Hello,

We sell toys online under our own brand and want a remote-controlled toy spider for children of 8 and up. It scuttles over the floor with its eight legs moving, its eyes glow red, it makes a sound, and it blows cool mist from its mouth. We expect to sell 100,000 a year.

With the legs at their widest it must stand within 320 mm across, 280 mm long and 110 mm high. The remote may be up to 135 by 75 mm. Spider and remote together, with cells, should stay under 500 g. We want at least 0.3 m/s on a hard floor, useful running on short carpet, and a way to turn out of a corner within half a metre. The remote must work at 10 m with furniture in between.

Both run on AA cells (IEC LR6, up to 14.5 by 50.5 mm). The spider works at 4.5 V and takes no more than 4.6 W with everything on. It holds at least 4 ml of tap water, which a child can fill in, and nothing that a child can touch may get hot.

Most of our returns are toys that arrive broken or die in the first week. So it must survive a 0.8 m drop in its parcel, 110 N from a hand anywhere on its back, and 10 N in any direction at the tip of a leg or feeler. Holding a leg or the whole toy while it runs must do no harm, and water must not reach the electronics.

It has to pass EN 71, EN 62115, ASTM F963 and the other rules for such toys in Europe and the USA. The battery compartments may open only with a tool, and must leave no loose fasteners.

We understand that you mould, stamp, paint and assemble in house, and have regular suppliers for die casting, turned and headed parts, blow moulding, springs, rubber, textiles, motors, circuit boards and packaging.

Please send us a proposal.

**Design reasoning**

**What the brief asks of the drive**

The spider and remote may weigh 500 g, so the floor carries less than 5 N. Rolling on a hard floor takes perhaps a tenth of that. The hard cases come from hands: 110 N on the back, 10 N at a claw, a leg held while the motor runs. The supply is tight too. At 4.5 V and 4.6 W, everything together may draw 1.02 A.

**Legs that swing, wheels that carry**

Real walking loses on speed. A claw 113 mm from its pivot, driven 18 mm behind it by a 1.75 mm throw, sweeps 2 × 1.75 × 113 / 18 = 22 mm. Two alternating sets would cover 44 mm a turn, so 0.3 m/s needs 6.8 turns a second, with the whole body lifted at each step. There is little room for a longer sweep: the second and third hubs already close to about 3.5 mm.

So hidden wheels carry the toy, and the legs paddle with their claws about 22 mm above the floor. Two 28 mm tyres drive at the rear and a 12 mm wheel runs in front.

**One motor for running, paddling and turning**

Two motors would steer both ways. A 130-size motor takes 2 W, the mist 0.3 A (1.35 W), and sound, lamps and controller about 0.8 W. That is 4.2 W with one motor and 6.2 W with two, so there is one.

Turning comes from reversing it. The front wheel sits 9 mm beside an upright king pin. Its drag holds it straight going forward, and swings it 60 degrees to a stop in reverse. The price is that the spider turns one way only, and only while backing.

**Gearing**

The motor gives 1.2 mN m at 7,000 rpm. Steps of 10:32, 10:32 and 10:30 make 30.7 to 1. The axle turns at 228 rpm, and π × 28 mm × 228 / 60 gives 0.33 m/s. At 73 % efficiency the axle has 1.2 × 30.7 × 0.73 = 27 mN m, or 1.9 N at the tyres, against about 0.5 N of rolling drag.

A 48-tooth gear on the second pinion turns the leg crank at 142 rpm, or 2.4 strokes a second. Taken from the axle, the legs would beat 3.8 times a second.

The gears are moulded at module 0.5, in acetal and nylon by turns, so that unlike plastics rub. At this volume moulded gears need no cutting. The two middle gears run on fixed steel pins; axle and crank turn in greased bores of the acetal box.

**Moving eight legs from one crank**

Two nylon eccentrics, half a turn apart, push two flat acetal bars fore and aft. Each bar swings four levers, so four legs go forward while four go back. Six levers have 18 mm tails and swing their legs 11.6 to 13.7 degrees. The third pair has 9 mm tails and swings 23 degrees. The two bars are one moulding, the lower one turned over.

**When a child holds a leg**

The crank gear drives through six dogs with 45-degree flanks, under a 2.9 N spring. They slip at about 14 mN m, which is 14 / 1.75 = 8 N at a bar in mid-stroke and 8 × 18 / 113 = 1.3 N at a claw. Slipping costs the motor 14 / (49 × 0.73) = 0.4 of its 1.2 mN m, so the toy keeps running.

At dead centre the crank cannot yield. Then 10 N at a claw of the third pair puts up to 10 × 113 / (9 × cos 20°) = 134 N on the tail pin. Its 5 mm root sees 134 × 4.25 / 12.3 = 46 MPa, which acetal bears, as it yields at about 65 MPa. On the slanted front legs a 4 mm pin sees up to about 57 MPa, closer to the limit. Notches in the belly stop the lever about 2 degrees past its stroke. Each leg can also ride up 8 degrees about its hub.

If the wheels are held, a 0.5 A resettable fuse in the motor's circuit opens.

**A hand on the back**

Ribs under the battery deck rest the load on the gearbox. In the worst case one wheel takes all 110 N, 9.4 mm outside the axle's bearing. The 2.5 mm journal then sees 110 × 9.4 / 1.534 = 674 MPa. Soft headed wire would stay bent, so the axle is bolt steel tempered to 35 HRC.

A hand on the very front edge of the back, 52 mm ahead of the axle, puts 110 × 52 / 74.5 = 77 N on the front wheel. On the head, it puts all 110 N there. That acts 9.5 mm from the king pin. In 2 mm steel the first would give 77 × 9.5 / 0.785 = about 930 MPa, and the second about 1,330 MPa, more than it bears. So the king pin is 2.5 mm thick, which makes 110 × 9.5 / 1.534 = 681 MPa at worst, and it gets the same treatment as the axle.

**Cool mist and dry electronics**

Boiling even 0.1 ml a minute takes about 4.3 W, and it is hot. A 16 mm ultrasonic mesh disc, rated at 1.5 W, makes cold mist from the 1.35 W above. It stands in a silicone ring behind the mouth, fed by a sprung cotton wick. The nozzle reaches 2.4 mm into the mouth, so drops fall outside the head. Dry, the disc heats up and can crack, so the controller reads its current over a small resistor and cuts it off when the current shows that the water is gone.

The ABS tank holds about 5 ml. Its lid is welded on by ultrasound, and a membrane lets air in. A filler on top of the head would spill over the board. This one opens through the belly, in a neck glued to the floor, and a tethered silicone plug closes it. A rib under the floor keeps drips from the steering slot.

**Cells, board and leads**

Three AA cells lie side by side above the gearbox, under a cover on the back. They leave the belly free for the wheels, but sit high. Both battery doors have a necked M2.5 screw that stays in the door and runs in a brass insert.

Infrared would be blocked by furniture, so the link is 2.4 GHz radio. Leads from the rear pass through the waist above the bars, and a clip on the gearbox keeps those of switch and speaker off the tyre. No lead crosses a moving joint. The sockets on the board are keyed.

**Making 100,000 a year**

Shells, legs and wheels are moulded in ABS, and sliding parts in acetal or nylon. Lenses are polycarbonate, tyres TPE, seals and keypad silicone. Legs part on their middle plane, and a slide from below hollows them, so the cavity shows only underneath and at a small hole on the shin. Head, abdomen and cover get matt paint against the glossy legs. Axle and crank shaft are cold headed with shoulders, so the parts pressed on them stop in the right place. Contacts are stamped from spring steel. Motor, disc, speaker, switch, lamps, inserts and screws are bought; 23 of the 26 tapping screws are 2.3 × 8 mm.

**Assembly and service**

The belly is the tray. King pin and front wheel go on, then lamp, speaker, switch and the closed gearbox. Legs drop in upright, the bars follow, and one top plate traps them all. Then come tank, board and abdomen. The head follows, so every plug is in reach until then; cells and cover come last. Two screws from below free the head again.

**Check against the brief**

- Size: met. 282 of 320 mm across and 245 of 280 mm long at the ends of the swing, 95 of 110 mm high; remote 118 by 65 mm, of 135 by 75 mm.
- Mass under 500 g: 420 g estimated for both with cells; to be weighed.
- Speed: met by calculation, 0.33 m/s against 0.3 m/s.
- Carpet: to be tested. The front wheel's cheeks clear the floor by only 3.4 mm, and the motor's normal 0.44 A is close to its fuse. Drag above 1.9 N would call for slower gearing.
- Turning: to be tested. The geometry gives a radius near 50 mm, but both rear wheels are fast on one axle and must scrub. If that keeps the toy straight, one of them must run free. The king pin also rubs a quarter more than a 2 mm one would, which leaves the front wheel's drag at about 2.4 times the pin's friction.
- Radio at 10 m: to be tested.
- 4.5 V and 4.6 W: not shown. Normal running takes 4.2 W on estimated currents, which have to be measured. A stalled motor takes more until its fuse opens, so its bridge must limit it to about 0.54 A, which isn't in the design yet.
- Water: met, about 5 ml against 4 ml. The last 0.5 ml lies below the wick.
- Nothing hot: no heater, but a dry disc heats up; its cut-off and the stalled motor are to be tested.
- 110 N on the back: axle and king pin hold by calculation, at 674 and 681 MPa against a yield near 940 MPa, even with the hand on the head. The ABS post round the king pin takes the same bending moment and is still to be worked out; the whole toy is to be tested.
- 10 N at a tip: tail pins up to about 57 MPa, feeler pegs 20 MPa; to be tested. If the front legs' pins bend, they must grow toward 5 mm.
- Held leg or toy: clutch and fuse provided; to be tested.
- Parcel drop and leaks: to be tested. The filler is at the tank's lowest point, so a loose plug empties it, and then only the controller's cut-off saves the disc. The current at which it must act has to be found by test.
- AA cells: met in width and length, with 15 by 58.4 mm for 14.5 by 50.5 mm. Depth is open: the thickest cell has only 0.1 mm to spare under either door, so the tolerances have to be added up, and the fit checked on the first mouldings.
- Battery doors: met. Each needs a screwdriver, and the screw's 2.5 mm thread can't drop through the door's 2.1 mm hole.
- Standards: to be tested. The gap between the second and third hubs opens and closes on a finger, with about 2 N at mid-stroke and more near its end. Even squeezed to 5 mm, a finger stops the crank about 29 degrees before dead centre. There the hubs close by 1.75 × (21 / 18 + 21 / 9) × sin 29° = 3.0 mm per radian, so the clutch slips at 14 / 3.0 = 4.7 N; the squeeze is to be measured on the first toys. If it hurts, the third pair must swing less.
- Volume: the processes suit 100,000 a year; mould cavities and cycle times are still to be worked out.
- Moving legs, red eyes, sound and cool mist: all provided; the amount of mist is to be tested.

design.py (build123d, millimetres) builds the pieces and their assembly, and ends with product, the parts list, where each made piece names the folder of its shop programs. Its other words: bodies: what moves as one, the first standing still; joins: how the copies of a body hold; joints: a tree, each at 0 in the pose drawn; holds_by: the pair that keeps a setting, or hand, or load; stops: copies that meet at the end of a range; loops: pins that close a linkage; couples: gears, screws, belts and cables; rolls: how it runs on the floor; cables: drawn only; order: each copy with the way it comes from, and how far; show: about six seconds of the product at work; along: threaded on before the wire is fixed; beside: lies by the product; yearly: how many are made in a year; spec: the ratings, loads, sizes and flows of such a product; turn: leaves its place by turning; drives: what moves each axis. Part 1 of 3:

FILE: design.py
"""Remote-controlled spray spider with its hand remote. z is up, the spider faces -y, its left side is +x."""
import math
from functools import cache

from build123d import *


# ---------------------------------------------------------------- shells
RIM = 35  # head and abdomen stand on the belly at this height
WAIST = 32  # y where head and abdomen meet
WALL = 1.6
DRAFT = 1
# A dome: half width, y of the widest place, length ahead of it and behind it, height over the rim,
# lean at the rim in degrees, fullness in plan and in profile, shift of the top along y
SKULL = (36.5, 6, 44, 37.5, 41, 5, 2, 2.1, 0)
MASK = (36.8, 0, 41.3, 41.3, 41.5, 8, 2.4, 2.25, 0)
ABDOMEN = (52, 96, 73, 51, 60.5, 3, 2, 2, -5.5)
BOWL = (52, 96, 73, 51, -36, 3, 2, 2.4, 0)
THORAX = (35.5, 3, 39, 39, 2.1)

# Head
MASK_BACK, MASK_LEAN = -8, 4  # the face plate ends in a step behind the brows
CREST = [(27, 44.8, 8.8, 43.6), (45, 44.9, 11, 42.9), (62, 44.5, 14.5, 41.4), (78, 44.2, 16.8, 40.3), (94, 44.2, 17.6, 39.6),
         (110, 44.8, 17, 40.6), (126, 45.3, 15.5, 42), (142, 44.6, 13.5, 42)]  # angle, keel radius, half width, shoulder radius
CREST_END, TONGUE_Z, TONGUE_R = 28, 59.3, 16
NOSE = [(18.5, -42.4, 8), (26, -43.2, 9.3), (35, -43.6, 9.6), (43, -42.8, 9.6), (51, -40.2, 9.6), (58, -36, 9.5), (63, -31.8, 9)]  # z, keel y, half width
NOSE_BACK = -39.9
FANG = [(27, 6, -42, 1.6, 1), (23.5, 5.9, -42.8, 3, 2.1), (19.5, 5.5, -43.1, 2.6, 2), (15, 4.7, -43.7, 0.5, 0.5)]  # z, x, y, half axes
MOUTH_Z, MOUTH_D = 33, 12
MOUTH_LAMP_Z, PIN_HOLE_Z, PIN_HOLE_D = 22.8, 42, 1.8
EYE_AT, EYE_TURN, EYE_TILT = (24.2, -24.5, 49.8), 50, 20
EYE_PAD = 4  # depth of the flat seat behind each eye
BROW = [[(-16.5, -1), (-11.7, 6), (-3.7, 11), (6.5, 12), (16.5, 9.6)], [(16.5, 9.6), (15, -0.5), (11, -8), (1, -12), (-8, -10.5), (-16.5, -1)]]
BROW_FOOT = [[(-18, -1), (-15, 10), (-5, 18), (8, 20), (18, 13)], [(18, 13), (17, -1), (13, -10), (1, -14.5), (-10, -13), (-18, -1)]]
BROW_INSIDE = [[(-15.5, -1.2), (-10.5, 4.2), (-3, 8), (5.5, 9.2), (13.6, 8.2)], [(13.6, 8.2), (13.1, -0.2), (9.3, -6.7), (0.5, -10.4), (-8, -9), (-15.5, -1.2)]]
LID = [[(-14, -1.6), (-8, 2.2), (-1, 5.4), (5, 6.8), (11.4, 7)], [(11.4, 7), (12.2, 0.3), (7.6, -5.6), (0, -8.2), (-8, -6.6), (-14, -1.6)]]
LENS_AT, LENS_SLANT, LENS_L, LENS_H = (0.5, -0.5), 11, 19.6, 7.6

# Abdomen and its cover
BACK_WALL = 1.8
COLLAR_Y, COLLAR_STEP = 41, 0.6
ARCH_Y, ARCH_L, ARCH_H, ARCH_STEP = 88, 30, 25, 0.5  # the plate on each flank
WELL_Y, WELL_D, WELL_RING, WELL_TOP, WELL_FLOOR = 49, 5, 8.9, 84.3, 79.1
COVER = [[(0, 44.1), (3.4, 45.5), (4.9, 49.4)], [(4.9, 49.4), (6.6, 49.9)], [(6.6, 49.9), (12.4, 43.8)], [(12.4, 43.8), (19.5, 43.6)],
         [(19.5, 43.6), (24.6, 49.3), (28.3, 57)], [(28.3, 57), (28.8, 70), (29.3, 85), (30, 102), (28.5, 116), (22, 126), (11, 131), (0, 132)]]
COVER_GAP = 0.25
CHANNEL = [(12.4, 40), (12.7, 55), (13.3, 68), (14.4, 85), (15, 105), (13.5, 122), (11, 136)]  # half width, y: the sunken strip between the wings
CHANNEL_DEPTH = 2.6
SCALES = [(46, 61, 7.5), (59, 75, 8.6), (73, 88, 10), (86, 102, 11), (100, 115, 10.5), (113, 126, 8.5)]  # front y, rear y, half width at the rear
SCALE_POINT_L, SCALE_POINT_HALF = 5.5, 4  # the point in the middle of the rear edge of each of the front four scales

# ---------------------------------------------------------------- legs
HUB_Z, HUB_R = 25, 7
LEG_ROOTS = [(20.7, -20.7, -35), (26.6, -5.9, -15.7), (27.8, 7.5, 8.7), (24, 23.5, 28.8)]  # pivot x, y and mean heading on the left side
HUB_REACH = 21  # from the upright pivot inside the thorax to the hub
# Each segment from the hub: upper edge, lower edge, width at its two ends, bevel
THIGH = ([(-3.6, 8.4), (3.2, 18.6), (10.4, 27.6), (15, 32.5)], [(5.6, -3.8), (10.2, 1.4), (14.6, 9.9), (23, 25)], (9, 9), 1.5)
KNEE = ([(10.3, 33), (18, 40.3), (25.8, 47.2)], [(21.6, 21.4), (29.6, 27.6), (30.8, 37.5)], (10, 10), 1.5)
SHIN = ([(24, 41.6), (33, 41.8), (43, 40.8), (54, 38.3)], [(19, 20.3), (30, 23.1), (41, 25.7), (54, 26.7)], (7.6, 7.6), 1.9)
CLAW = ([(52.4, 44.8), (64.5, 35.9), (78.5, 21.4), (87, 9.2), (92.7, -1.3)], [(51.8, 24), (61, 20.7), (70, 15.8), (79, 8.5), (87.2, -2.7)], (10, 4.4), 1.5)
CLAW_END = 92  # the point is blunted by a flat
FEELER_AT, FEELER_TURN = (13.3, -33.4), -68
FEELER_ROOT = ([(0.5, 34.8), (5, 34.8), (10.6, 34.8)], [(0.5, 25), (5, 25), (10.6, 25.5)], (7, 7), 1.2)
FEELER_NECK = ([(9, 33.2), (14, 33.8), (20, 34.2)], [(9, 26), (14, 26.6), (20, 27.4)], (5.8, 5.8), 0.8)
FEELER_CLAW = ([(20.4, 37.8), (27, 34.4), (33.4, 27), (37.4, 17.8)], [(18.4, 27.2), (25, 25.6), (30, 22), (33.4, 16.8)], (7, 3.8), 1)

# ---------------------------------------------------------------- remote, drawn lying face up with its tip toward +y
REMOTE_AT, REMOTE_TURN = (-224, 84, 0), 24
REMOTE = [[(0, 2), (12, 3.2), (21, 8), (25.6, 19), (24, 30), (22, 45), (24.6, 61), (30, 74), (32.3, 86), (27.5, 100), (16.6, 110), (0, 114.3)]]
FACE = [[(0, 6), (12, 7), (18.5, 13), (20, 26), (16.2, 42), (13.6, 54), (15.6, 61), (23, 71.5), (26.4, 85), (21.5, 100.5), (11.5, 107.5), (0, 109.5)]]
KEYS_Y, KEY_RING, KEY_D, MAIN_KEY_D, KEYS = 82.5, 13.2, 7.6, 12.8, 7
REMOTE_BACK, REMOTE_SHOULDER, REMOTE_FACE = -15.5, 9, 11  # z levels
FOOT_W, FOOT_H = 24, 7
HEEL, HEEL_T = [(25.3, 24.5), (26.2, 20.5)], 5  # a raised band round each lower corner: its ramp, and its height from the seam
HEEL_RUN = [(26.2, 20.5), (25.2, 13.5), (21.5, 7.4), (16.5, 4.1), (11.5, 2.4)]
NUB_Y, NUB_END, REMOTE_LAMP_Y = 112.5, 118, 114.6
GRIP_GROOVES = [(82, 32.1, -5), (74.5, 30.2, -22), (67, 27, -24)]  # y, x, heading
FACE_RING_R, STUD_Y, STUD_RING_R, STUD_R = 21, 23.7, 7.7, 4.2
REMOTE_SCREWS = [(20.3, 20), (-20.3, 20), (22.4, 94), (-22.4, 94)]
REMOTE_BAY_Y, REMOTE_FLOOR, DOOR_T, DOOR_SCREW_Y = 10, 0.5, 1.4, 74.7
REMOTE_BOARD = (-19.5, 19.5, 62, 106.8, 7)
REMOTE_BOARD_Z, MAT_T, MAT_R = 5.2, 0.9, 20
REMOTE_PEGS, REMOTE_PEG_HOLE = [(14.5, 102.5), (-15, 66)], 2.2
REMOTE_POSTS = [(17.6, 83), (-17.6, 83), (8, 105), (-8, 105)]
BAY_POSTS = [(5.7, 65), (-5.7, 65)]  # carry the board under the two drive keys
KEY_TRAVEL, WEB_T, WEB_SLOPE, WEB_REACH = 0.8, 0.5, 27, 1.2
PILL_D, PILL_T = 4, 0.6

# ---------------------------------------------------------------- fastening: TAPPING screws of 2.3
SCREW_D, SCREW_L, SHORT_SCREW_L = 2.3, 8, 6
PILOT, CLEAR, BOSS, SCREW_WELL = 1.8, 2.7, 4.6, 5.2
# Both battery doors: an M2.5 screw whose necked shank stays in the door, in a brass insert
CAPTIVE_D, CAPTIVE_PITCH, CAPTIVE_NECK_D, CAPTIVE_NECK_L, CAPTIVE_HOLE = 2.5, 0.45, 1.8, 6, 2.1
INSERT_D, INSERT_L, INSERT_BOSS = 3.5, 4, 6.6
TUB_FLOOR, BOWL_FLOOR = 15, 7.5  # undersides of thorax and abdomen
HEAD_SCREWS = [(30, 0.8), (-30, 0.8)]
PLATE_SCREWS = [(26, 15.5), (-26, 15.5)]
TANK_SCREWS = [(16, -26), (-16, -26)]
ABDOMEN_SCREWS, ABDOMEN_JOINT = [(38, 68), (-38, 68), (28, 127), (-28, 127)], 49
PLATE_TOP = RIM + WALL
BOARD, BOARD_Z, BOARD_T = (-22, 22, -13, 27, 2), 42, 1.2  # edges and corner radius
BOARD_SCREWS, BOARD_POSTS = [(-18.5, -9.5), (18.8, 23.5)], [(20, -11), (-16, 25.7), (0, 7)]

# ---------------------------------------------------------------- battery bays for AA cells (IEC LR6)
CELL_D, CELL_L, CELL_PITCH = 14.3, 50.3, 15
BAY_L, BAY_WALL = 58.4, 1.4
MINUS_STOP, PLUS_STOP, STOP_X, STOP_H = 3.65, 4.85, 3.8, 9  # ribs that catch a knocked cell with its leaf pressed 1.6 at most
BAY_Y, DECK, BAY_TOP = 58, 61.7, 74
COVER_RIBS = (76, 100)
TAB_Y, TAB_Z, TAB_W = 134.3, 65.3, 11.6
STRIP_T, STRIP_R, LEAF_BEND, LEAF_OPENS = 0.2, 0.8, 163, 8  # a leaf is drawn with its cell in, and is formed 8 degrees wider
LEAF_W, LEAF_UP, LEAF_L = 5, 12.6, 8  # each leaf is pressed 0.7 by the shortest cell and 1.3 by the longest, with 1.9 to 3.7 N
TANG_W, BARB_W, TANG_NECK, TANG_L = 3, 3.8, 1.5, 3
TANG_HOLE_D, TANG_HOLE_Z = 0.9, -2  # for the lead
SLOT_W, SLOT_T = 3.2, 1

# ---------------------------------------------------------------- gear train, in the yz plane
MODULE, PINION_Z, WHEEL_Z, AXLE_Z, CRANK_Z = 0.5, 10, 32, 30, 48
SHIFT, BACKLASH = 0.2, 0.05
GEAR_W, PINION_W = 2.5, 4.5
SHAFT_D, SHAFT_CHAMFER, RUN_PLAY, GRIP = 2, 0.3, 0.1, 0.02
JOURNAL_D, CRANK_D, AXLE_COLLAR_D, FLAT_AT = 2.5, 3.2, 3.5, 0.75  # axle and crank shaft are stepped, so that each hub stops on a shoulder
AXLE_COLLAR_L = 1.1  # the collar is sunk in the axle gear, clear of the second gear's teeth
KNURL_BORE, HUB_BORE = SHAFT_D - GRIP, JOURNAL_D - GRIP  # they grip by the shaft's knurl; knurls are drawn plain
TYRE_D, TYRE_W, WHEEL_D, WHEEL_X = 28, 7, 23, 21
AXLE_AT = (84, TYRE_D / 2)
BAR_Z, BAR_T, BAR_GAP = 28.75, 2.4, 0.2  # the crank's axis lies between the two bars
BOX_IN, BOX_OUT, BOX_BOSS, BEARING_END = 9, 10.6, 6.5, 15.6
BOX_SCREWS = [(57, 15), (99, 22), (78, 44.5)]
BOX_EARS, EAR_Z, EAR_T = [(-15.4, 57), (-15.4, 76), (15.4, 76), (15.4, 99)], 16, 3
BOX_CROWN, CLIP_AT, CLIP_GAP = 12, (88, 48), 1.2  # the box's radius over the motor; the lid's clip for leads
FIRST_X, SECOND_X, LAST_X, MOTOR_PINION_X = -6, -2.5, 1.5, -7.5
PIN_L, CRANK_L, AXLE_L = 18, 30, 54
MOTOR_D, MOTOR_FLATS, MOTOR_L = 20, 15, 25  # 130 can
THROW, ECCENTRIC_D, ECCENTRIC_X, ECCENTRIC_W = 1.75, 9, 11, 4
CRANK_ANGLE = 45  # from dead centre, as drawn
STROKE = math.cos(math.radians(CRANK_ANGLE))
CLUTCH_X, CLUTCH_SPRING = 8.7, (0.5, 6.5, 4, 10.5, 6.5)  # wire, outside, coils, free and fitted length; 2.9 N, so the dogs slip at 14 mN m

# ---------------------------------------------------------------- leg drive and steering
LONG_TAIL, SHORT_TAIL = 18, 9
TAILS = [LONG_TAIL, LONG_TAIL, SHORT_TAIL, LONG_TAIL]  # the third pair of legs swings twice as far
LEVER_T, LEVER_LOW, LEVER_TOP, LEVER_BACK, TAIL_TOP, TAIL_W = 4, -3.6, 8.7, 3.3, 0.8, 6
PIVOT_D, PIVOT_BOSS, PIVOT_TOP = 4.2, 7, 37.8
TAIL_PIN_D = {LONG_TAIL: 4, SHORT_TAIL: 5}
PIN_PLAY, NOTCH_PLAY, LEAD_IN, JAW_T = 0.15, 0.3, 0.7, 3.4
STUD_D, CAP_D, CAP_T, LIFT = 4, 13.6, 1.5, 8
ROOF = [(-2.3, 6.7), (4.6, 17.4), (15, 29.5), (15.3, 34.6), (24.6, 43.2), (27.5, 39.7), (42, 39), (53.8, 36.5), (54.6, 40.6), (63.3, 34.3), (77, 20.2), (85.3, 8.2), (88, 3)]
SHIN_HOLE_X, SHIN_HOLE_D = 33.2, 2.2
GUIDES, GUIDE_D = [(0, -8), (0, 24)], 2.6
SWIVEL_AT, WHEEL_OFFSET, STEER, LUG_R, LUG_D, LUG_SLOT = (-9, 6.5), (9, 3), 60, 10, 4.6, 5.4
FRONT_TYRE_D, FRONT_WHEEL_D, FRONT_W = 12, 9, 5
KING_PIN_D, KING_PIN_Z, KING_PIN_L, SLEEVE_D, LUG_TOP, WASHER_T = 2.5, 5.5, 18, 5.2, 17.4, 0.5
CARRIER_R, CARRIER_Z, CARRIER_T = 16.5, 12.5, 1.5

# ---------------------------------------------------------------- mist unit, speaker, switch and belly lamp
TANK, TANK_LOW, TANK_TOP, TANK_WALL = (-12, 12, -28.3, -16), 27.5, 54, 1.4
RIDGE_H, RIDGE_W, RIDGE_TIP, RIDGE_INSET = 0.3, 0.7, 0.1, 0.72  # the lid's energy director, on the middle of the tank's rim
NECK_AT, NECK_BORE, NECK_D, NECK_END, TETHER_AT = (7.2, -22), 6, 8.6, 16.8, (-4.5, -22)  # air passes water in this bore
FUNNEL_D, TETHER_D, DRIP_Y = 9, 2.4, -14
SPOUT_IN = 2.4  # how far the nozzle stands in the mouth
DISC_D, DISC_T, SEAL_D, SEAL_T, SEAT_DEPTH, SEAT_D = 16, 0.6, 17.6, 3, 2.6, 20
VENT_AT, VENT_D, MEMBRANE_D, MEMBRANE_T = (-6, -22), 1.6, 6, 0.2
WICK_D, WICK_L, WICK_SPRING = 5, 8, (0.3, 4.6, 3, 6, 3.8)
SPEAKER_AT, SPEAKER_D = (0, 114), 27
SWITCH_AT, SWITCH_Z, SWITCH_PITCH, SWITCH_TRAVEL = (24, 110), 14.6, 15, 3
BELLY_LAMP_AT, FACET_R, FACET_SLOPE = (0, 49.5), 2.4, 48


def slope(degrees):
    return math.tan(math.radians(degrees))


def polar(radius, degrees, centre=(0, 0)):
    return (centre[0] + radius * math.cos(math.radians(degrees)), centre[1] + radius * math.sin(math.radians(degrees)))


def egg(half, middle, front, back, full, z, seam=-90):
    """A closed plan outline: an ellipse when full is 2, squarer above."""
    bent = lambda v: math.copysign(abs(v) ** (2 / full), v)
    ring = [polar(1, seam + 22.5 * k) for k in range(16)]
    points = [Vector(half * bent(round(c, 9)), middle + (back if s > 0 else front) * bent(round(s, 9)), z) for c, s in ring]
    return Wire([Edge.make_spline(points, periodic=True, parameters=list(range(17)))])


def dome_level(form, inset, angle):
    """The plan outline's sizes and height at an angle up the dome's profile."""
    half, middle, front, back, height, lean, plan, profile, shift = form
    (c, s), (c0, s0) = ([v ** (2 / profile) for v in polar(1, a)] for a in (angle, lean))
    rise, size = (s - s0) / (1 - s0), c / c0
    return (half - inset) * size, middle + shift * rise, (front - inset) * size, (back - inset) * size, plan, RIM + (height - math.copysign(1, height) * inset) * rise


@cache
def dome(form, inset=0, seam=-90):
    """A smooth dome on the rim plane, inset from its outer skin."""
    return Solid.make_loft([egg(*dome_level(form, inset, form[5] + (86 - form[5]) * k / 9), seam) for k in range(10)])


def back_height(y, inset=0):
    """Height of the abdomen's centre line."""
    levels = [dome_level(ABDOMEN, inset, ABDOMEN[5] + k / 20) for k in range(1740)]
    return max(z for _, middle, front, back, _, z in levels if middle - front <= y <= middle + back)


def both_sides(runs):
    """A whole outline from its right half, which runs from the centre line to the centre line."""
    flip = lambda run: [(-x, y) for x, y in run[::-1]]
    if len(runs) == 1:
        return [runs[0] + flip(runs[0])[1:]]
    return [flip(runs[0]) + runs[0][1:], *runs[1:-1], runs[-1] + flip(runs[-1])[1:], *map(flip, runs[-2:0:-1])]


def polygon(points):
    return [[a, b] for a, b in zip(points, [*points[1:], points[0]])]


def outline(runs, grow=0, z=0):
    """A closed wire through runs of points (two make a line, more a curve), grown outward."""
    loop = [Vector(*p) for run in runs for p in run[:-1]]
    way = math.copysign(1, sum(a.cross(b).Z for a, b in zip(loop, loop[1:] + loop[:1])))
    moved = []
    for before, here, after in zip(loop[-1:] + loop, loop, loop[1:] + loop[:1]):
        a, b = (step.normalized().cross(Vector(0, 0, way)) for step in (here - before, after - here))
        moved.append(here + (a + b) * (grow / max(1 + a.dot(b), 0.4)) + Vector(0, 0, z))
    if len(runs) == 1:
        return Wire([Edge.make_spline(moved, periodic=True, parameters=spaced(runs[0]))])
    edges, moved = [], moved + moved[:1]
    for run in runs:
        points, moved = moved[:len(run)], moved[len(run) - 1:]
        edges.append(Edge.make_line(*points) if len(run) == 2 else Edge.make_spline(points, parameters=spaced(run)))
    return Wire(edges)


def spaced(run):
    steps = [math.dist(a, b) for a, b in zip(run, run[1:])]
    return [sum(steps[:k]) for k in range(len(run))]


def layers(runs, *levels):
    """A solid through the outline at levels (z, growth)."""
    return Solid.make_loft([outline(runs, grow, z) for z, grow in levels], ruled=True)


def prism(runs, z0, z1, grow=0, draft=DRAFT):
    """The outline drawn from z0 to z1, narrowing by the draft."""
    return layers(runs, (z0, grow), (z1, grow - abs(z1 - z0) * slope(draft)))


def rectangle(x0, x1, y0, y1):
    return polygon([(x0, y0), (x1, y0), (x1, y1), (x0, y1)])


def block(x0, x1, y0, y1, z0, z1, draft=0):
    return prism(rectangle(x0, x1, y0, y1), z0, z1, 0, draft) if draft else Solid.make_box(abs(x1 - x0), abs(y1 - y0), abs(z1 - z0), Plane((min(x0, x1), min(y0, y1), min(z0, z1))))


def post(at, d, z0, z1, draft=0.6, d1=None):
    """A round boss or core pin that stands on z0 and narrows toward z1."""
    d1 = d - 2 * abs(z1 - z0) * slope(draft) if d1 is None else d1
    plane = Plane((*at, z0), x_dir=(0.6, 0.8, 0), z_dir=(0, 0, z1 - z0))
    return Solid.make_cylinder(d / 2, abs(z1 - z0), plane) if d1 == d else Solid.make_cone(d / 2, d1 / 2, abs(z1 - z0), plane)


def turned(profile, at=(0, 0)):
    """A body of revolution about z from points (radius, z)."""
    return Solid.revolve(Face(Wire.make_polygon([(r, 0, z) for r, z in profile])), 360, Axis.Z).moved(Pos(*at) * Rot(0, 0, 53))


def pair(shape):
    return [shape, shape.mirror(Plane.YZ)]


FRONT = Plane.XZ.location  # local x, y, z lie along x, z and -y
SIDE = Plane.YZ.location  # local x, y, z lie along y, z and x


def eye_plane(side=1):
    x, y, z = EYE_AT
    level, up = polar(1, EYE_TILT)
    out, along = polar(level, EYE_TURN - 90), polar(1, EYE_TURN)
    return Plane((side * x, y, z), x_dir=(along[0], side * along[1], 0), z_dir=(side * out[0], out[1], up))


def lens_place(side=1):
    return eye_plane(side).location * Pos(side * LENS_AT[0], LENS_AT[1], -EYE_PAD) * Rot(0, 0, side * LENS_SLANT)


def almond(length, height):
    upper = [(-length / 2, 0.35), (-length / 4, 0.39 * height), (0, height / 2), (length / 4, 0.39 * height), (length / 2, 0.35)]
    lower = [(-x, -y) for x, y in upper]
    return [upper, [upper[-1], lower[0]], lower, [lower[-1], upper[0]]]


def behind_mask(shift=0):
    return block(-60, 60, 0, 90, -20, 70).moved(Pos(0, MASK_BACK + shift, RIM) * Rot(MASK_LEAN, 0, 0))


def crest(rows):
    """The keeled plate over the head, lofted through sections that fan about the rim's cross axis."""
    sections = []
    for angle, keel, half, shoulder in rows:
        corners = [(0, keel), (half - 2, shoulder), (half + 3.2, shoulder - 9), (-half - 3.2, shoulder - 9), (2 - half, shoulder)]
        sections.append(Wire.make_polygon([(x, *polar(r, 180 - angle, (0, RIM))) for x, r in corners]))
    return Solid.make_loft(sections)


def fang_section(z, x, y, half, deep):
    # round in front, and straight back into the nose band so that it leaves the mould
    front = Edge.make_spline([(x + half * c, y - deep * s, z) for c, s in (polar(1, 45 * k) for k in range(5))], tangents=[(0, -1, 0), (0, 1, 0)], parameters=list(range(5)))
    corners = [front @ 1, (x - half - 0.1, NOSE_BACK + 0.5, z), (x + half + 0.1, NOSE_BACK + 0.5, z), front @ 0]
    return Wire([front, *(Edge.make_line(a, b) for a, b in zip(corners, corners[1:]))])


def behind_nose():
    """The room behind the nose band under the rim; it slopes forward behind the fangs' points."""
    return plate([(NOSE_BACK, RIM), (-20, RIM), (-20, 5), (-52, 5), (NOSE_BACK - 0.25, NOSE[0][0] + 0.5)], -20, 20).moved(SIDE)


@cache
def head_room(wall=1.5):
    with BuildPart() as room:
        add(dome(MASK, wall, 90) - behind_mask(-wall))
        add(dome(SKULL, wall, 90) - block(-60, 60, -70, MASK_BACK - 8, 0, 90))
        seat = block(-19, 22, -7.3, 25, -EYE_PAD, 9) + block(-19, 22, -12.3, 0, 1.4 - EYE_PAD, 9) + block(-19, 22, -13.3, 0, 2.9 - EYE_PAD, 9)
        add(pair(seat.moved(eye_plane().location)), mode=Mode.SUBTRACT)
    return room.part


@cache
def head_skin():
    eye = eye_plane().location
    with BuildPart() as skin:
        add(dome(MASK, 0, 90) - behind_mask())
        add(dome(SKULL, 0, 90) - block(-60, 60, -70, MASK_BACK - 5, 0, 90))
        # crest, with a round tongue over the nose
        tongue = block(-15, 15, -50, -22, 40, 68) - post((0, TONGUE_Z + TONGUE_R), 2 * TONGUE_R + 0.8, 10, 60, 1).moved(FRONT)
        add(crest(CREST) - tongue - block(-30, 30, 0, 20, -30, 20).moved(Pos(0, CREST_END, 68) * Rot(8, 0, 0)))
        # nose band and fangs
        add(Solid.make_loft([Wire.make_polygon([(0, y, z), (w - 1.2, y + 1.1, z), (w, y + 2.3, z), (w + 0.3, y + 6, z), (-w - 0.3, y + 6, z), (-w, y + 2.3, z), (1.2 - w, y + 1.1, z)])
                             for z, y, w in NOSE]))
        add(pair(Solid.make_loft([fang_section(*row) for row in FANG])))
        # brows, and the sockets sunk in them
        add(pair(Solid.make_loft([outline(BROW_FOOT, 0, -7.5), outline(BROW, 0, 0)], ruled=True).moved(eye) - block(-60, 60, -60, 60, 0, RIM + 0.01)))
        socket = Solid.make_loft([outline(BROW_INSIDE, 0, -1), outline(BROW, -0.5, 0.1), outline(BROW, 2.6, 4)], ruled=True)
        add(pair(socket.moved(eye)), mode=Mode.SUBTRACT)
        lid = Solid.make_loft([outline([[(0.8 * u + 0.3, 0.66 * v - 0.2) for u, v in run] for run in LID], 0, -2.4), outline(LID, 0.2, -0.8)], ruled=True)
        add(pair(lid.moved(eye)), mode=Mode.SUBTRACT)
    return skin.part


def head_openings():
    # the eye's window opens toward the side, where its slide draws out
    seat = almond(LENS_L, LENS_H)
    opened = lambda u, v, share: (u + 3.9 * share, v + (0.3 + 0.3 * share if v > 0 else -1 - 2.5 * share))
    mouth = [[opened(u, v, u / LENS_L + 0.5) for u, v in run] for run in seat]
    window = Solid.make_loft([outline(seat, 0.12, -0.1), outline(mouth, 0.2, 4.4)], ruled=True).moved(lens_place())
    holes = [post((0, z), d, 47, 38.5).moved(FRONT) for z, d in ((MOUTH_Z, MOUTH_D + 0.1), (MOUTH_LAMP_Z, 3.2), (PIN_HOLE_Z, PIN_HOLE_D))]
    return [*pair(window), *holes]


@cache
def abdomen_skin():
    collar = polygon([(-60, 0), (60, 0), (60, COLLAR_Y), (15, COLLAR_Y), (8, COLLAR_Y + 10), (-8, COLLAR_Y + 10), (-15, COLLAR_Y), (-60, COLLAR_Y)])
    arch = Solid.extrude(Face(egg(ARCH_L, 0, ARCH_H + 3, ARCH_H + 3, 2, 30)), (0, 0, 30)).moved(SIDE * Pos(ARCH_Y, RIM - 3))
    with BuildPart() as skin:
        add(dome(ABDOMEN))
        add(Solid.extrude(Face(outline(collar, 0, RIM - 5)), (0, 3.6, 60)), mode=Mode.SUBTRACT)
        add(dome(ABDOMEN, COLLAR_STEP) & block(-60, 60, 0, COLLAR_Y + 16, 0, 99))
        add([dome(ABDOMEN, -ARCH_STEP) & flank for flank in pair(arch)])
    return skin.part


def channel(grow=0):
    return prism([CHANNEL, [CHANNEL[-1], (-CHANNEL[-1][0], CHANNEL[-1][1])], [(-x, y) for x, y in CHANNEL[::-1]], [(-CHANNEL[0][0], CHANNEL[0][1]), CHANNEL[0]]], 100, 55, grow + 0.3, 1.5)


def scale_plate(front, rear, halves, insets):
    """One of the overlapping scales on the back, or its point: it rises and narrows toward its rear edge."""
    sections = []
    for share in (0, 0.5, 1):
        y, w, inset = (a + (b - a) * share for a, b in ((front, rear), halves, insets))
        z, toe = back_height(y, inset), y + 1.5 * (2 * share - 1)
        way = Vector(0, toe - y, -12)
        shear = lambda x, drop: Vector(x, y, z) + way * (drop / 12)
        top = Edge.make_three_point_arc(shear(-w, sag(w, z)), shear(0, 0), shear(w, sag(w, z)))
        corners = [top @ 1, shear(w + 3, 12), shear(-w - 3, 12), top @ 0]
        sections.append(Wire([top, *(Edge.make_line(a, b) for a, b in zip(corners, corners[1:]))]))
    return Solid.make_loft(sections)


def sag(half, z):
    """How far the back falls away at that distance from the centre line."""
    return half ** 2 * (ABDOMEN[4] / ABDOMEN[0]) ** 2 / (2 * (z - RIM))


@cache
def cover_skin():
    with BuildPart() as skin:
        add(dome(ABDOMEN) & block(-40, 40, 30, 140, 58, 99))
        add(channel() - dome(ABDOMEN, CHANNEL_DEPTH), mode=Mode.SUBTRACT)
        for front, rear, half in SCALES:
            add(scale_plate(front, rear, (15.5, half), (2.1, 0.4)))
        for _, rear, _ in SCALES[:-2]:
            add(scale_plate(rear - 0.8, rear + SCALE_POINT_L, (SCALE_POINT_HALF, 0.6), (0.65, 0.45)))
    return skin.part


def segment(upper, lower, widths, bevel, round_end=False):
    """A piece of a limb between two curves in the xz plane, with a bevelled and slightly ridged upper edge."""
    upper, lower = ([Vector(x, 0, z) for x, z in run] for run in (upper, lower))
    centre = sum(upper + lower, Vector()) / (2 * len(upper))
    x0, x1 = upper[0].X, upper[-1].X

    def layer(side, short, drop, shrink):
        def place(p, down):
            p = p + down + (centre - p).normalized() * shrink
            return Vector(p.X, side * ((widths[0] + (widths[1] - widths[0]) * (p.X - x0) / (x1 - x0)) / 2 - short), p.Z)
        steps = [(upper[min(k + 1, len(upper) - 1)] - upper[max(k - 1, 0)]).normalized() for k in range(len(upper))]
        downs = [Vector(t.Z, 0, -t.X) for t in steps]
        for k in (0, -1):  # at its ends the bevel runs down the end face
            edge = (lower[k] - upper[k]).normalized()
            downs[k] = edge / max(edge.dot(downs[k]), 0.7)
        top = [place(p, down * drop) for p, down in zip(upper, downs)]
        low = [place(p, Vector()) for p in lower]
        curve = lambda points: Edge.make_spline(points, parameters=list(range(len(points))))
        if round_end:
            return Wire([curve(top), curve([top[-1], *low[::-1]]), Edge.make_line(low[0], top[0])])
        return Wire([curve(top), Edge.make_line(top[-1], low[-1]), curve(low[::-1]), Edge.make_line(low[0], top[0])])
    return Solid.make_loft([layer(-1, 0, bevel + 0.3, 0.25), layer(-1, bevel * 0.8, 0.3, 0.18), layer(0, 0, 0, 0), layer(1, bevel * 0.8, 0.3, 0.18), layer(1, 0, bevel + 0.3, 0.25)], ruled=True)


@cache
def leg_skin():
    with BuildPart() as skin:
        add([segment(*THIGH), segment(*KNEE, round_end=True), segment(*SHIN), segment(*CLAW)])
        half = THIGH[2][0] / 2
        add(turned([(0, -half), (HUB_R - 0.1, -half), (HUB_R, 0), (HUB_R - 0.1, half), (0, half)]).moved(FRONT))
    return skin.part


@cache
def feeler_skin():
    with BuildPart() as skin:
        add([segment(*FEELER_ROOT), segment(*FEELER_NECK), segment(*FEELER_CLAW)])
    return skin.part


def tub(inset=0):
    half, middle, front, back, full = THORAX
    levels = [(RIM, 0), (18, 0.9), (15.9, 1.7), (TUB_FLOOR, 3.4)] if not inset else [(RIM, 0), (18.4, 0.9), (TUB_FLOOR + inset, 1.9)]
    return Solid.make_loft([egg(half - inset - step, middle, front - inset - step, back - inset - step, full, z, 90) for z, step in levels], ruled=True)


def pilot(at, z, depth):
    """The core hole for a tapping screw that enters at z; depth is signed."""
    return post(at, PILOT + 0.04, z, z + depth, d1=PILOT - 0.04 - abs(depth) * 0.012)


def insert_seat(at, head, way):
    """The hole for a door screw whose head bears at that height: room for its thread to run free, then the insert."""
    start = head + way * CAPTIVE_NECK_L
    return post(at, INSERT_D + 0.6, head, start) + post(at, INSERT_D, start, start + way * (INSERT_L + 1.2), 0)


def rounded(x0, x1, y0, y1, radius, z=0):
    wire = outline(rectangle(x0, x1, y0, y1), 0, z)
    return wire.fillet_2d(radius, wire.vertices())


def plate(points, z0, z1):
    return Solid.extrude(Face(Wire.make_polygon([(x, y, z0) for x, y in points])), (0, 0, z1 - z0))


def slot(at, length, width, z0, z1, heading=0):
    with BuildPart() as part:
        with BuildSketch(Plane.XY.offset(z0)):
            with Locations(at):
                SlotOverall(length, width, rotation=heading)
        extrude(amount=z1 - z0)
    return part.part


# ================================================================ head
def crest_groove(grow=0):
    # keeps the wall even under the crest's keel
    drops = [6.2, *[2.2] * (len(CREST) - 2), 7]  # it fades out at both ends
    return crest([(angle, keel - drop + grow, half * 0.5 + grow, (keel + shoulder) / 2 - drop + grow) for (angle, keel, half, shoulder), drop in zip(CREST, drops)])


def make_head_shell():
    with BuildPart() as head:
        add(head_skin())
        add(head_room(), mode=Mode.SUBTRACT)
        add(behind_nose(), mode=Mode.SUBTRACT)
        add(block(-60, 60, 0, 30, -5, 60).moved(Pos(0, WAIST - 0.1, RIM) * Rot(0.6, 0, 0)), mode=Mode.SUBTRACT)
        add(crest_groove(), mode=Mode.SUBTRACT)
        # two bosses for the screws from below
        add([post(at, BOSS + 0.7, 62, PLATE_TOP, d1=BOSS - 0.1) & dome(SKULL, 0.7, 90) for at in HEAD_SCREWS])
        add([pilot(at, PLATE_TOP, 15) for at in HEAD_SCREWS], mode=Mode.SUBTRACT)
        add(head_openings(), mode=Mode.SUBTRACT)
    return head.part


def make_eye_lens():
    with BuildPart() as lens:
        add(Solid.make_loft([outline(almond(LENS_L * f, LENS_H * g), 0, z) for z, f, g in ((0, 0.995, 0.99), (1.7, 0.99, 0.98), (2.7, 0.75, 0.7), (3.3, 0.35, 0.3))], ruled=True))
        with BuildSketch():
            Ellipse(8, 6)
        extrude(amount=-1.1)
        # socket for a 3 mm lamp
        add(post((0, 0), 5.4, -1, -2.6))
        add(post((0, 0), 3.14, -2.6, 1.8), mode=Mode.SUBTRACT)
    return lens.part


# ================================================================ abdomen
CELL_Z = DECK + CELL_D / 2
CELL_X, CELL_WAYS, BRIDGE_X = [-CELL_PITCH, 0, CELL_PITCH], (-1, 1, -1), (CELL_PITCH / 2, -CELL_PITCH / 2)


def bay_slots(xs, y0, z0, z1):
    """Slots for the contacts' tangs, at both end walls of a bay."""
    return [block(x - SLOT_W / 2, x + SLOT_W / 2, y, y + way * SLOT_T, z0, z1) for x in xs for y, way in ((y0, 1), (y0 + BAY_L, -1))]


def cell_stops(xs, ways, bridges):
    """Ribs beside the leaves, on both end walls of a bay that starts at y = 0 on z = 0. ways: where each cell's plus end points; bridges: the middle of the strip at each end."""
    ribs = []
    for end, bridge in zip((-1, 1), bridges):
        for x, way in zip(xs, ways):
            reach = PLUS_STOP if way == end else MINUS_STOP
            side = plate([(-0.5, -0.5), (reach, -0.5), (reach - 0.08, STOP_H - 2), (reach - 1.5, STOP_H), (-0.5, STOP_H)], -1, 1).moved(SIDE) & block(-0.65, 0.65, -2, 9, -0.5, STOP_H, 0.55)
            ribs += [side.moved(Pos(at, BAY_L * (end > 0)) * Rot(0, 0, 180 * (end > 0))) for at in (x - STOP_X, x + STOP_X) if bridge is None or abs(at - bridge) > CELL_PITCH / 2]
    return ribs


def pocket(grow=0):
    """The room under the battery cover; grown by a wall, it passes straight behind the two points beside the well."""
    runs = [[(0, 44.1), (2.6, 44.9), (4.3, 47.4)], [(4.3, 47.4), (9, 47.4)], [(9, 47.4), COVER[3][0]], *COVER[3:]] if grow else COVER
    return prism(both_sides(runs), 100, DECK - grow, grow + 0.4, 0.6)


def tab_slot():
    return block(-TAB_W / 2 - 0.5, TAB_W / 2 + 0.5, COVER[-1][-1][1] - 0.2, TAB_Y + 0.6, DECK - 4, TAB_Z + 0.2)


def make_abdomen_shell():
    half = 1.5 * CELL_PITCH
    with BuildPart() as shell:
        add(abdomen_skin())
        add(dome(ABDOMEN, BACK_WALL) - pocket(1.5), mode=Mode.SUBTRACT)
        add(pocket(), mode=Mode.SUBTRACT)
        add(block(-60, 60, -30, 0, -5, 60).moved(Pos(0, WAIST + 0.1, RIM) * Rot(-0.6, 0, 0)), mode=Mode.SUBTRACT)
        # bay for three cells, with the boss for the cover's screw
        bay = rectangle(-half, half, BAY_Y, BAY_Y + BAY_L)
        add(prism(bay, DECK - 0.5, BAY_TOP, BAY_WALL + 0.1, 0.6) - prism(bay, DECK - 1, BAY_TOP + 1, -0.01, -0.6))
        add([block(x - 0.6, x + 0.6, BAY_Y + 12, BAY_Y + BAY_L - 12, DECK - 0.5, DECK + 2.8) for x in (-CELL_PITCH / 2, CELL_PITCH / 2)])
        add([rib.moved(Pos(0, BAY_Y, DECK)) for rib in cell_stops(CELL_X, CELL_WAYS, BRIDGE_X)])
        add(post((0, WELL_Y), INSERT_BOSS + 0.3, DECK - 0.5, WELL_FLOOR - WALL))
        # ribs that pass a load on the back straight to the gearbox
        y, crown = MOTOR_AT[0], MOTOR_AT[1] + BOX_CROWN + 0.3
        add([block(-BOX_OUT, BOX_OUT, y - 0.65, y + 0.65, DECK - 1, crown, 0.55), *pair(block(BOX_IN - 1.3, BOX_IN, y - 7, y + 7, DECK - 1, crown, 0.55))])
        add([insert_seat((0, WELL_Y), WELL_FLOOR, -1), post((0, WELL_Y), INSERT_D - 0.4, WELL_FLOOR - CAPTIVE_NECK_L, DECK + 0.5), tab_slot(), *bay_slots(CELL_X, BAY_Y, DECK - 3, DECK + 0.01)], mode=Mode.SUBTRACT)
        # four bosses for the screws from below
        add([post(at, BOSS + 0.4, 72, ABDOMEN_JOINT, d1=BOSS - 0.1) & dome(ABDOMEN, 1.2) for at in ABDOMEN_SCREWS])
        add([pilot(at, ABDOMEN_JOINT, 11) for at in ABDOMEN_SCREWS], mode=Mode.SUBTRACT)
    return shell.part


def cover_room(share=1):
    return dome(ABDOMEN, WALL * share) - (channel(1.4 * share) - dome(ABDOMEN, CHANNEL_DEPTH + 1.3 * share))


def make_battery_cover():
    rear = COVER[-1][-1][1] - COVER_GAP
    with BuildPart() as cover:
        add(cover_skin())
        add(cover_room(), mode=Mode.SUBTRACT)
        add(block(-TAB_W / 2, TAB_W / 2, rear - 2, rear + 1, TAB_Z - 1.6, 80) & dome(ABDOMEN, CHANNEL_DEPTH + 0.5))
        add(prism(both_sides(COVER), 50, 100, 0.25 - COVER_GAP, 0.6), mode=Mode.INTERSECT)
        # screw well at the front, tab at the rear
        add(post((0, WELL_Y), WELL_RING, WELL_FLOOR - WALL, WELL_TOP, 1))
        add(post((0, WELL_Y), WELL_RING, WELL_FLOOR - WALL, BAY_TOP, -1) - cover_room())  # in front the ring runs down to the cover's edge
        add(post((0, WELL_Y), WELL_D + 0.4, WELL_TOP + 3, WELL_FLOOR, d1=WELL_D), mode=Mode.SUBTRACT)
        add([post((0, WELL_Y), CAPTIVE_HOLE, WELL_FLOOR + 1, WELL_FLOOR - 3, 0), post((0, WELL_Y), INSERT_BOSS + 0.4, WELL_FLOOR - WALL, 70, -1)], mode=Mode.SUBTRACT)
        add(block(-TAB_W / 2, TAB_W / 2, rear - 2, TAB_Y, TAB_Z - 1.6, TAB_Z))
        # ribs that hold the cells down and stand on the bay's walls
        for y in COVER_RIBS:
            rib = block(-24.4, 24.4, y - 0.7, y + 0.7, 96, BAY_TOP, 0.55) - block(-22.4, 22.4, y - 2, y + 2, BAY_TOP - 1, CELL_Z + CELL_D / 2 + 0.3)
            add(rib & cover_room(0.5))
    return cover.part


def contact(offsets):
    """Battery contact: a hairpin leaf and a barbed tang for each cell, on one strip."""
    inner, outer = STRIP_R, STRIP_R + STRIP_T
    centre, end = (outer, LEAF_UP), 180 - LEAF_BEND
    tip = lambda r: polar(LEAF_L, end - 90, polar(r, end, centre))
    with BuildPart() as part:
        with BuildSketch(Plane.XZ):
            Polygon(*contact_flat(offsets, LEAF_UP), align=None)
            with Locations([(x, TANG_HOLE_Z) for x in offsets]):
                Circle(TANG_HOLE_D / 2, mode=Mode.SUBTRACT)
        extrude(amount=-STRIP_T)
        for x in offsets:
            with BuildSketch(Plane.YZ.offset(x - LEAF_W / 2)):
                with BuildLine():
                    ThreePointArc(polar(outer, 180, centre), polar(outer, 100, centre), polar(outer, end, centre))
                    Polyline(polar(outer, end, centre), tip(outer), tip(inner), polar(inner, end, centre))
                    ThreePointArc(polar(inner, end, centre), polar(inner, 100, centre), polar(inner, 180, centre))
                    Line(polar(inner, 180, centre), polar(outer, 180, centre))
                make_face()
            extrude(amount=LEAF_W)
    return part.part


def contact_flat(offsets, top):
    """The strip's outline, with the leaves as far as top."""
    w, t, b = LEAF_W / 2, TANG_W / 2, BARB_W / 2
    tangs = [(x + u, v) for x in offsets for u, v in ((-t, 0), (-t, -TANG_NECK), (-b, -TANG_NECK), (-1.1, -TANG_L), (1.1, -TANG_L), (b, -TANG_NECK), (t, -TANG_NECK), (t, 0))]
    between = [(offsets[1] - w, top), (offsets[1] - w, 3), (offsets[0] + w, 3), (offsets[0] + w, top)] if len(offsets) > 1 else []
    return [(offsets[0] - w, 0), *tangs, (offsets[-1] + w, 0), (offsets[-1] + w, top), *between, (offsets[0] - w, top)]


END_LEAVES, BRIDGE_LEAVES = [0], [-CELL_PITCH / 2, CELL_PITCH / 2]


def make_end_contact():
    return contact(END_LEAVES)


def make_bridge_contact():
    return contact(BRIDGE_LEAVES)


# ================================================================ legs
LEGS = [(side, k) for side in (1, -1) for k in range(4)]


def bar_of(side, k):
    """1 for the upper bar, which takes left legs 1 and 3 and right legs 2 and 4; -1 for the lower."""
    return side * (-1) ** k


def pivot(side, k):
    return (side * LEG_ROOTS[k][0], LEG_ROOTS[k][1])


def heading(side, k, stroke=STROKE):
    """Where the leg points when its bar stands at that share of the stroke."""
    angle = math.degrees(math.asin(math.sin(math.radians(LEG_ROOTS[k][2])) - stroke * bar_of(side, k) * THROW / TAILS[k]))
    return angle if side > 0 else 180 - angle


def tail_pin(side, k, stroke=STROKE):
    return polar(-TAILS[k], heading(side, k, stroke), pivot(side, k))


def lever_place(side, k):
    return Pos(*pivot(side, k), HUB_Z) * Rot(0, 0, heading(side, k))


def leg_place(side, k):
    return lever_place(side, k) * Pos(HUB_REACH, 0, 0)


def limb_core(roof, plan, top, low):
    # the hollow of a limb, open below: its roof line and its half width at the top
    (x0, z0), (x1, z1) = roof[0], roof[-1]
    side = plate([(x0 - (z0 - low) * slope(DRAFT), low), *roof, (x1 + (z1 - low) * slope(DRAFT), low)], -6, 6).moved(FRONT)
    return side & prism(polygon([*plan, *[(x, -y) for x, y in plan[::-1]]]), top, low - 1, 0, -0.55)


def leg_core(low=-12):
    return limb_core([(-12, 7.7), (-3.1, 7.7), *ROOF], [(-14, 1.6), (10, 1.6), (14, 1.9), (54, 1.9), (54.3, 3.1), (90, 0.2)], 45, low)


def shin_hole():
    return post((SHIN_HOLE_X, 0), SHIN_HOLE_D + 0.1, 38, 44)


def make_leg():
    with BuildPart() as leg:
        add(leg_skin())
        add([leg_core(), shin_hole(), block(CLAW_END, CLAW_END + 5, -5, 5, -5, 5)], mode=Mode.SUBTRACT)
        add(post((0, 0), STUD_D + 0.06, -6, 6, 0).moved(FRONT), mode=Mode.SUBTRACT)
    return leg.part

def make_hub_cap():
    reach = THIGH[2][0] / 2 - 0.35
    with BuildPart() as cap:
        add(turned([(0, -reach), (STUD_D / 2 - 0.4, -reach), (STUD_D / 2 - 0.03, 0.4 - reach), (STUD_D / 2 + 0.01, 0), (CAP_D / 2, 0), (CAP_D / 2 - 0.02, CAP_T), (0, CAP_T)]))
        fillet(cap.edges().group_by(Axis.Z)[-1], 0.8)
    return cap.part


def lever(tail):
    """Leg root lever: upright pivot pins, a tail with a pin for the bar, and the stub that carries the leg."""
    crown = Vector(*THIGH[0][0]).rotate(Axis.Z, LIFT).X
    (x0, z0), (x1, z1) = ROOF[:2]
    on_roof = lambda share: (x0 + (x1 - x0) * share, z0 + (z1 - z0) * share)
    low, shoulder, r = -STUD_D, RIM - HUB_Z - 0.3, TAIL_PIN_D[tail] / 2
    nose = [(3, low), (5.5, 0), (7, 15.5), on_roof(0.98), on_roof(0.7), (-0.8, 5.2), (crown, 5.2), (crown, LEVER_TOP)]
    with BuildPart() as part:
        with BuildSketch(Plane.XZ):
            Polygon((-LEVER_BACK, LEVER_LOW), (HUB_REACH - 4, LEVER_LOW), (HUB_REACH - 3, low), *[(HUB_REACH + x, z) for x, z in nose], (-LEVER_BACK, LEVER_TOP), align=None)
            with Locations((HUB_REACH, 0)):
                Circle((STUD_D + PIN_PLAY) / 2, mode=Mode.SUBTRACT)
        extrude(amount=LEVER_T, both=True)
        # the flanks follow the draft of the leg's hollow, 0.07 clear on each side
        half = lambda z: LEVER_T / 2 - (z - low) * slope(0.55)
        add(plate([(way * half(z), z) for way, z in ((1, low - 1), (1, HUB_REACH), (-1, HUB_REACH), (-1, low - 1))], -tail, 2 * HUB_REACH).moved(SIDE), mode=Mode.INTERSECT)
        chamfer(part.edges().filter_by(Axis.X).filter_by_position(Axis.Z, LEVER_TOP - 0.01, LEVER_TOP + 0.01), 0.4)
        add(block(-LEVER_BACK, LEVER_BACK, -1.2, 1.2, LEVER_TOP, shoulder))
        flank = [(-tail - r - 0.4, 1.1), (-tail - 1.1, r + 0.4), (-LEVER_BACK + 0.5, TAIL_W / 2), (0, TAIL_W / 2 - 0.4), (2.6, LEVER_T / 2 - 0.2)]
        add(plate([*flank, *[(x, -y) for x, y in flank[::-1]]], LEVER_LOW, TAIL_TOP))
        # pins with long lead-ins, and a blend at each loaded root
        pivot_r, foot, top = PIVOT_D / 2, TUB_FLOOR + WALL + 0.3 - HUB_Z, PIVOT_TOP + LEAD_IN - HUB_Z
        add(turned([(0, foot), (pivot_r - 0.4, foot), (pivot_r, foot + 0.4), (pivot_r, LEVER_LOW - 0.3), (pivot_r + 0.3, LEVER_LOW), (pivot_r, LEVER_LOW + 0.3),
                    (pivot_r, top - LEAD_IN), (pivot_r - LEAD_IN, top), (0, top)]))
        top = BAR_Z + BAR_GAP / 2 + BAR_T + 1 - HUB_Z
        add(turned([(0, TAIL_TOP), (r + 0.3, TAIL_TOP), (r, TAIL_TOP + 0.3), (r, top - 1), (r - 0.9, top), (0, top)], (-tail, 0)))
        add(post((-tail - 0.4, (LEVER_LOW + TAIL_TOP) / 2), 1.8, -TAIL_W, TAIL_W, 0).moved(FRONT), mode=Mode.SUBTRACT)  # cores out the tail's end
    return part.part


def make_long_lever():
    return lever(LONG_TAIL)


def make_short_lever():
    return lever(SHORT_TAIL)


def feeler_place(side):
    return Pos(side * FEELER_AT[0], FEELER_AT[1]) * Rot(0, 0, -90 + side * (FEELER_TURN + 90))


FEELER_PEG_W, FEELER_PEG_Z = 4, 27.5


def feeler_core(low=12):
    return limb_core([(2.4, 32.8), (8.6, 32.8), (9.4, 31.5), (21, 32.4), (21.9, 34.6), (26, 32.7), (31, 26.9)], [(1, 1.25), (23, 1.25), (33, 0.55)], 36, low)


def make_feeler():
    with BuildPart() as feeler:
        add(feeler_skin())
        add(feeler_core(), mode=Mode.SUBTRACT)
        # keyed peg that hooks over the belly's wall
        with BuildSketch(Plane.XZ):
            Polygon((1, FEELER_PEG_Z), (1, RIM - 0.5), (-3.5, RIM - 0.5), (-3.5, FEELER_PEG_Z - 2.5), (-2.3, FEELER_PEG_Z - 2.5), (-2.2, FEELER_PEG_Z), align=None)
        extrude(amount=FEELER_PEG_W / 2, both=True)
    return feeler.part


# ================================================================ gear train
def centres(a, b):
    return MODULE * (a + b) / 2


SECOND_AT = polar(centres(PINION_Z, AXLE_Z), 113, AXLE_AT)
FIRST_AT = polar(centres(PINION_Z, WHEEL_Z), 45, SECOND_AT)
MOTOR_AT = polar(centres(PINION_Z, WHEEL_Z), 65, FIRST_AT)
CRANK_AT = (SECOND_AT[0] - math.sqrt(centres(PINION_Z, CRANK_Z) ** 2 - (BAR_Z - SECOND_AT[1]) ** 2), BAR_Z)


def meshed(at, teeth, mate_at, mate_teeth, mate_turn):
    """How a gear is turned so that its teeth stand in its mate's gaps."""
    line = math.degrees(math.atan2(at[1] - mate_at[1], at[0] - mate_at[0]))
    return line + 180 + 180 / teeth + (line - mate_turn) * mate_teeth / teeth


SECOND_TURN = 0
AXLE_TURN = meshed(AXLE_AT, AXLE_Z, SECOND_AT, PINION_Z, SECOND_TURN)
CRANK_TURN = meshed(CRANK_AT, CRANK_Z, SECOND_AT, PINION_Z, SECOND_TURN)
FIRST_TURN = meshed(FIRST_AT, PINION_Z, SECOND_AT, WHEEL_Z, SECOND_TURN)
MOTOR_TURN = meshed(MOTOR_AT, PINION_Z, FIRST_AT, WHEEL_Z, FIRST_TURN)


def on_shaft(at, x=0, turn=0):
    return SIDE * Pos(*at, x) * Rot(0, 0, turn)


def gear(teeth, z0, z1):
    """Involute spur teeth, 20 degrees; pinions are shifted out and wheels in."""
    shift = SHIFT if teeth == PINION_Z else -SHIFT
    pitch, pressure = MODULE * teeth / 2, math.radians(20)
    base, tip, root = pitch * math.cos(pressure), pitch + MODULE * (min(shift, 0.16) + 1), pitch + MODULE * (shift - 1.25)
    involute = lambda a: math.tan(a) - a
    thick = MODULE * (math.pi / 2 + 2 * shift * math.tan(pressure)) - BACKLASH
    half = lambda r: math.degrees(thick / (2 * pitch) + involute(pressure) - involute(math.acos(min(base / r, 1))))
    start = max(base, root + 0.15)
    edges = []
    for k in range(teeth):
        spot = lambda r, way, n=k: Vector(*polar(r, n * 360 / teeth + way * half(r)), z0)
        flank = (start, (start + tip) / 2, tip)
        edges += [Edge.make_line(spot(root, -1), spot(start, -1)), Edge.make_three_point_arc(*(spot(r, -1) for r in flank)), Edge.make_line(spot(tip, -1), spot(tip, 1)),
                  Edge.make_three_point_arc(*(spot(r, 1) for r in flank[::-1])), Edge.make_line(spot(start, 1), spot(root, 1)), Edge.make_line(spot(root, 1), spot(root, -1, k + 1))]
    return Solid.extrude(Face(Wire(edges)), (0, 0, z1 - z0))


def bore(d, z0, z1, at=(0, 0), leads=(0.3, 0.3)):
    """A shaft's hole with a lead-in at both ends."""
    return turned([(0, z0), (d / 2 + leads[0], z0), (d / 2, z0 + leads[0]), (d / 2, z1 - leads[1]), (d / 2 + leads[1], z1), (0, z1)], at)


def make_motor_pinion():
    with BuildPart() as pinion:
        add(gear(PINION_Z, 0, PINION_W))
        add(bore(KNURL_BORE, 0, PINION_W), mode=Mode.SUBTRACT)
    return pinion.part


def compound_gear():
    with BuildPart() as part:
        add([gear(WHEEL_Z, 0, GEAR_W), gear(PINION_Z, GEAR_W, GEAR_W + PINION_W)])
        add(bore(SHAFT_D + RUN_PLAY, 0, GEAR_W + PINION_W), mode=Mode.SUBTRACT)
    return part.part


def make_first_gear():
    return compound_gear()


def make_second_gear():
    return compound_gear()


def make_axle_gear():
    with BuildPart() as part:
        add([gear(AXLE_Z, 0, GEAR_W), post((0, 0), 5.6, GEAR_W, CLUTCH_X - LAST_X)])
        add([post((0, 0), AXLE_COLLAR_D + 0.4, 0, AXLE_COLLAR_L, DRAFT), bore(HUB_BORE, AXLE_COLLAR_L, CLUTCH_X - LAST_X)], mode=Mode.SUBTRACT)
    return part.part


SPRING_PILOT = CLUTCH_SPRING[1] - 2 * CLUTCH_SPRING[0] - 0.2


def dogs(z, grow=0):
    """The clutch's six ridges, with flanks at 45 degrees."""
    ridge = plate([(-1 - grow, z - 0.2), (1 + grow, z - 0.2), (0.15, z + 0.65 + grow), (-0.15, z + 0.65 + grow)], 2.4 - 2 * grow, 4.3 + 9 * grow).moved(SIDE)
    return [ridge.moved(Rot(0, 0, 60 * k)) for k in range(6)]


def make_crank_gear():
    with BuildPart() as part:
        add([gear(CRANK_Z, 0, GEAR_W), *dogs(GEAR_W)])
        add(post((0, 0), SPRING_PILOT, 0, -2))
        add(bore(CRANK_D + RUN_PLAY, -2, GEAR_W), mode=Mode.SUBTRACT)
    return part.part


def make_clutch_hub():
    length = CLUTCH_X - LAST_X - GEAR_W
    with BuildPart() as hub:
        add([post((0, 0), 9, 0, 2.2), post((0, 0), 5.6, 2.2, length)])
        add([bore(HUB_BORE, 0, length, leads=(0.1, 0.3)), *dogs(0, 0.05)], mode=Mode.SUBTRACT)
    return hub.part


COLLAR_L = CLUTCH_X + LAST_X - CLUTCH_SPRING[4]


def make_clutch_collar():
    with BuildPart() as collar:
        add([post((0, 0), 7.5, COLLAR_L, COLLAR_L - 1.5), post((0, 0), 5.6, COLLAR_L - 1.5, 0), post((0, 0), SPRING_PILOT, COLLAR_L, COLLAR_L + 1.5)])
        add(bore(HUB_BORE, 0, COLLAR_L + 1.5, leads=(0.3, 0.1)), mode=Mode.SUBTRACT)
    return collar.part


def coil(wire, outside, coils, free, fitted):
    with BuildPart() as spring:
        with BuildSketch():
            Circle(outside / 2)
            Circle(outside / 2 - wire, mode=Mode.SUBTRACT)
        extrude(amount=fitted)
    return spring.part


def make_clutch_spring():
    return coil(*CLUTCH_SPRING)


def shaft(length, d=SHAFT_D):
    with BuildPart() as part:
        Cylinder(d / 2, length)
        chamfer(part.edges().filter_by(GeomType.CIRCLE), SHAFT_CHAMFER)
    return part.part


def stepped(*steps):
    """A shaft's profile from (diameter, start, end) along it, with both ends chamfered."""
    (r0, z0), *between, (r1, z1) = [(d / 2, z) for d, start, end in steps for z in (start, end)]
    return [(0, z0), (r0 - SHAFT_CHAMFER, z0), (r0, z0 + SHAFT_CHAMFER), *between, (r1, z1 - SHAFT_CHAMFER), (r1 - SHAFT_CHAMFER, z1), (0, z1)]


COLLAR_STOP, HUB_STOP, GEAR_STOP = COLLAR_L + 1.5 - CLUTCH_X, LAST_X + GEAR_W, LAST_X + AXLE_COLLAR_L
CRANK_PROFILE = stepped((JOURNAL_D, -CRANK_L / 2, COLLAR_STOP), (CRANK_D, COLLAR_STOP, HUB_STOP), (JOURNAL_D, HUB_STOP, CRANK_L / 2))
AXLE_PROFILE = stepped((SHAFT_D, -AXLE_L / 2, -WHEEL_X), (JOURNAL_D, -WHEEL_X, LAST_X), (AXLE_COLLAR_D, LAST_X, GEAR_STOP), (JOURNAL_D, GEAR_STOP, WHEEL_X), (SHAFT_D, WHEEL_X, AXLE_L / 2))


def make_crank_shaft():
    """Its shoulders set the clutch spring's length; a flat at each end, on opposite sides, clocks the eccentrics half a turn apart."""
    with BuildPart() as part:
        add(turned(CRANK_PROFILE))
        add([block(way * FLAT_AT, way * CRANK_D, -CRANK_D, CRANK_D, way * ECCENTRIC_X, way * CRANK_L) for way in (1, -1)], mode=Mode.SUBTRACT)
    return part.part


def make_drive_axle():
    with BuildPart() as part:
        add(turned(AXLE_PROFILE))
    return part.part


def dowel(length):
    with BuildPart() as pin:
        Cylinder(SHAFT_D / 2, length, align=(Align.CENTER, Align.CENTER, Align.MIN))
        chamfer(pin.edges().filter_by(GeomType.CIRCLE), 0.2)
    return pin.part
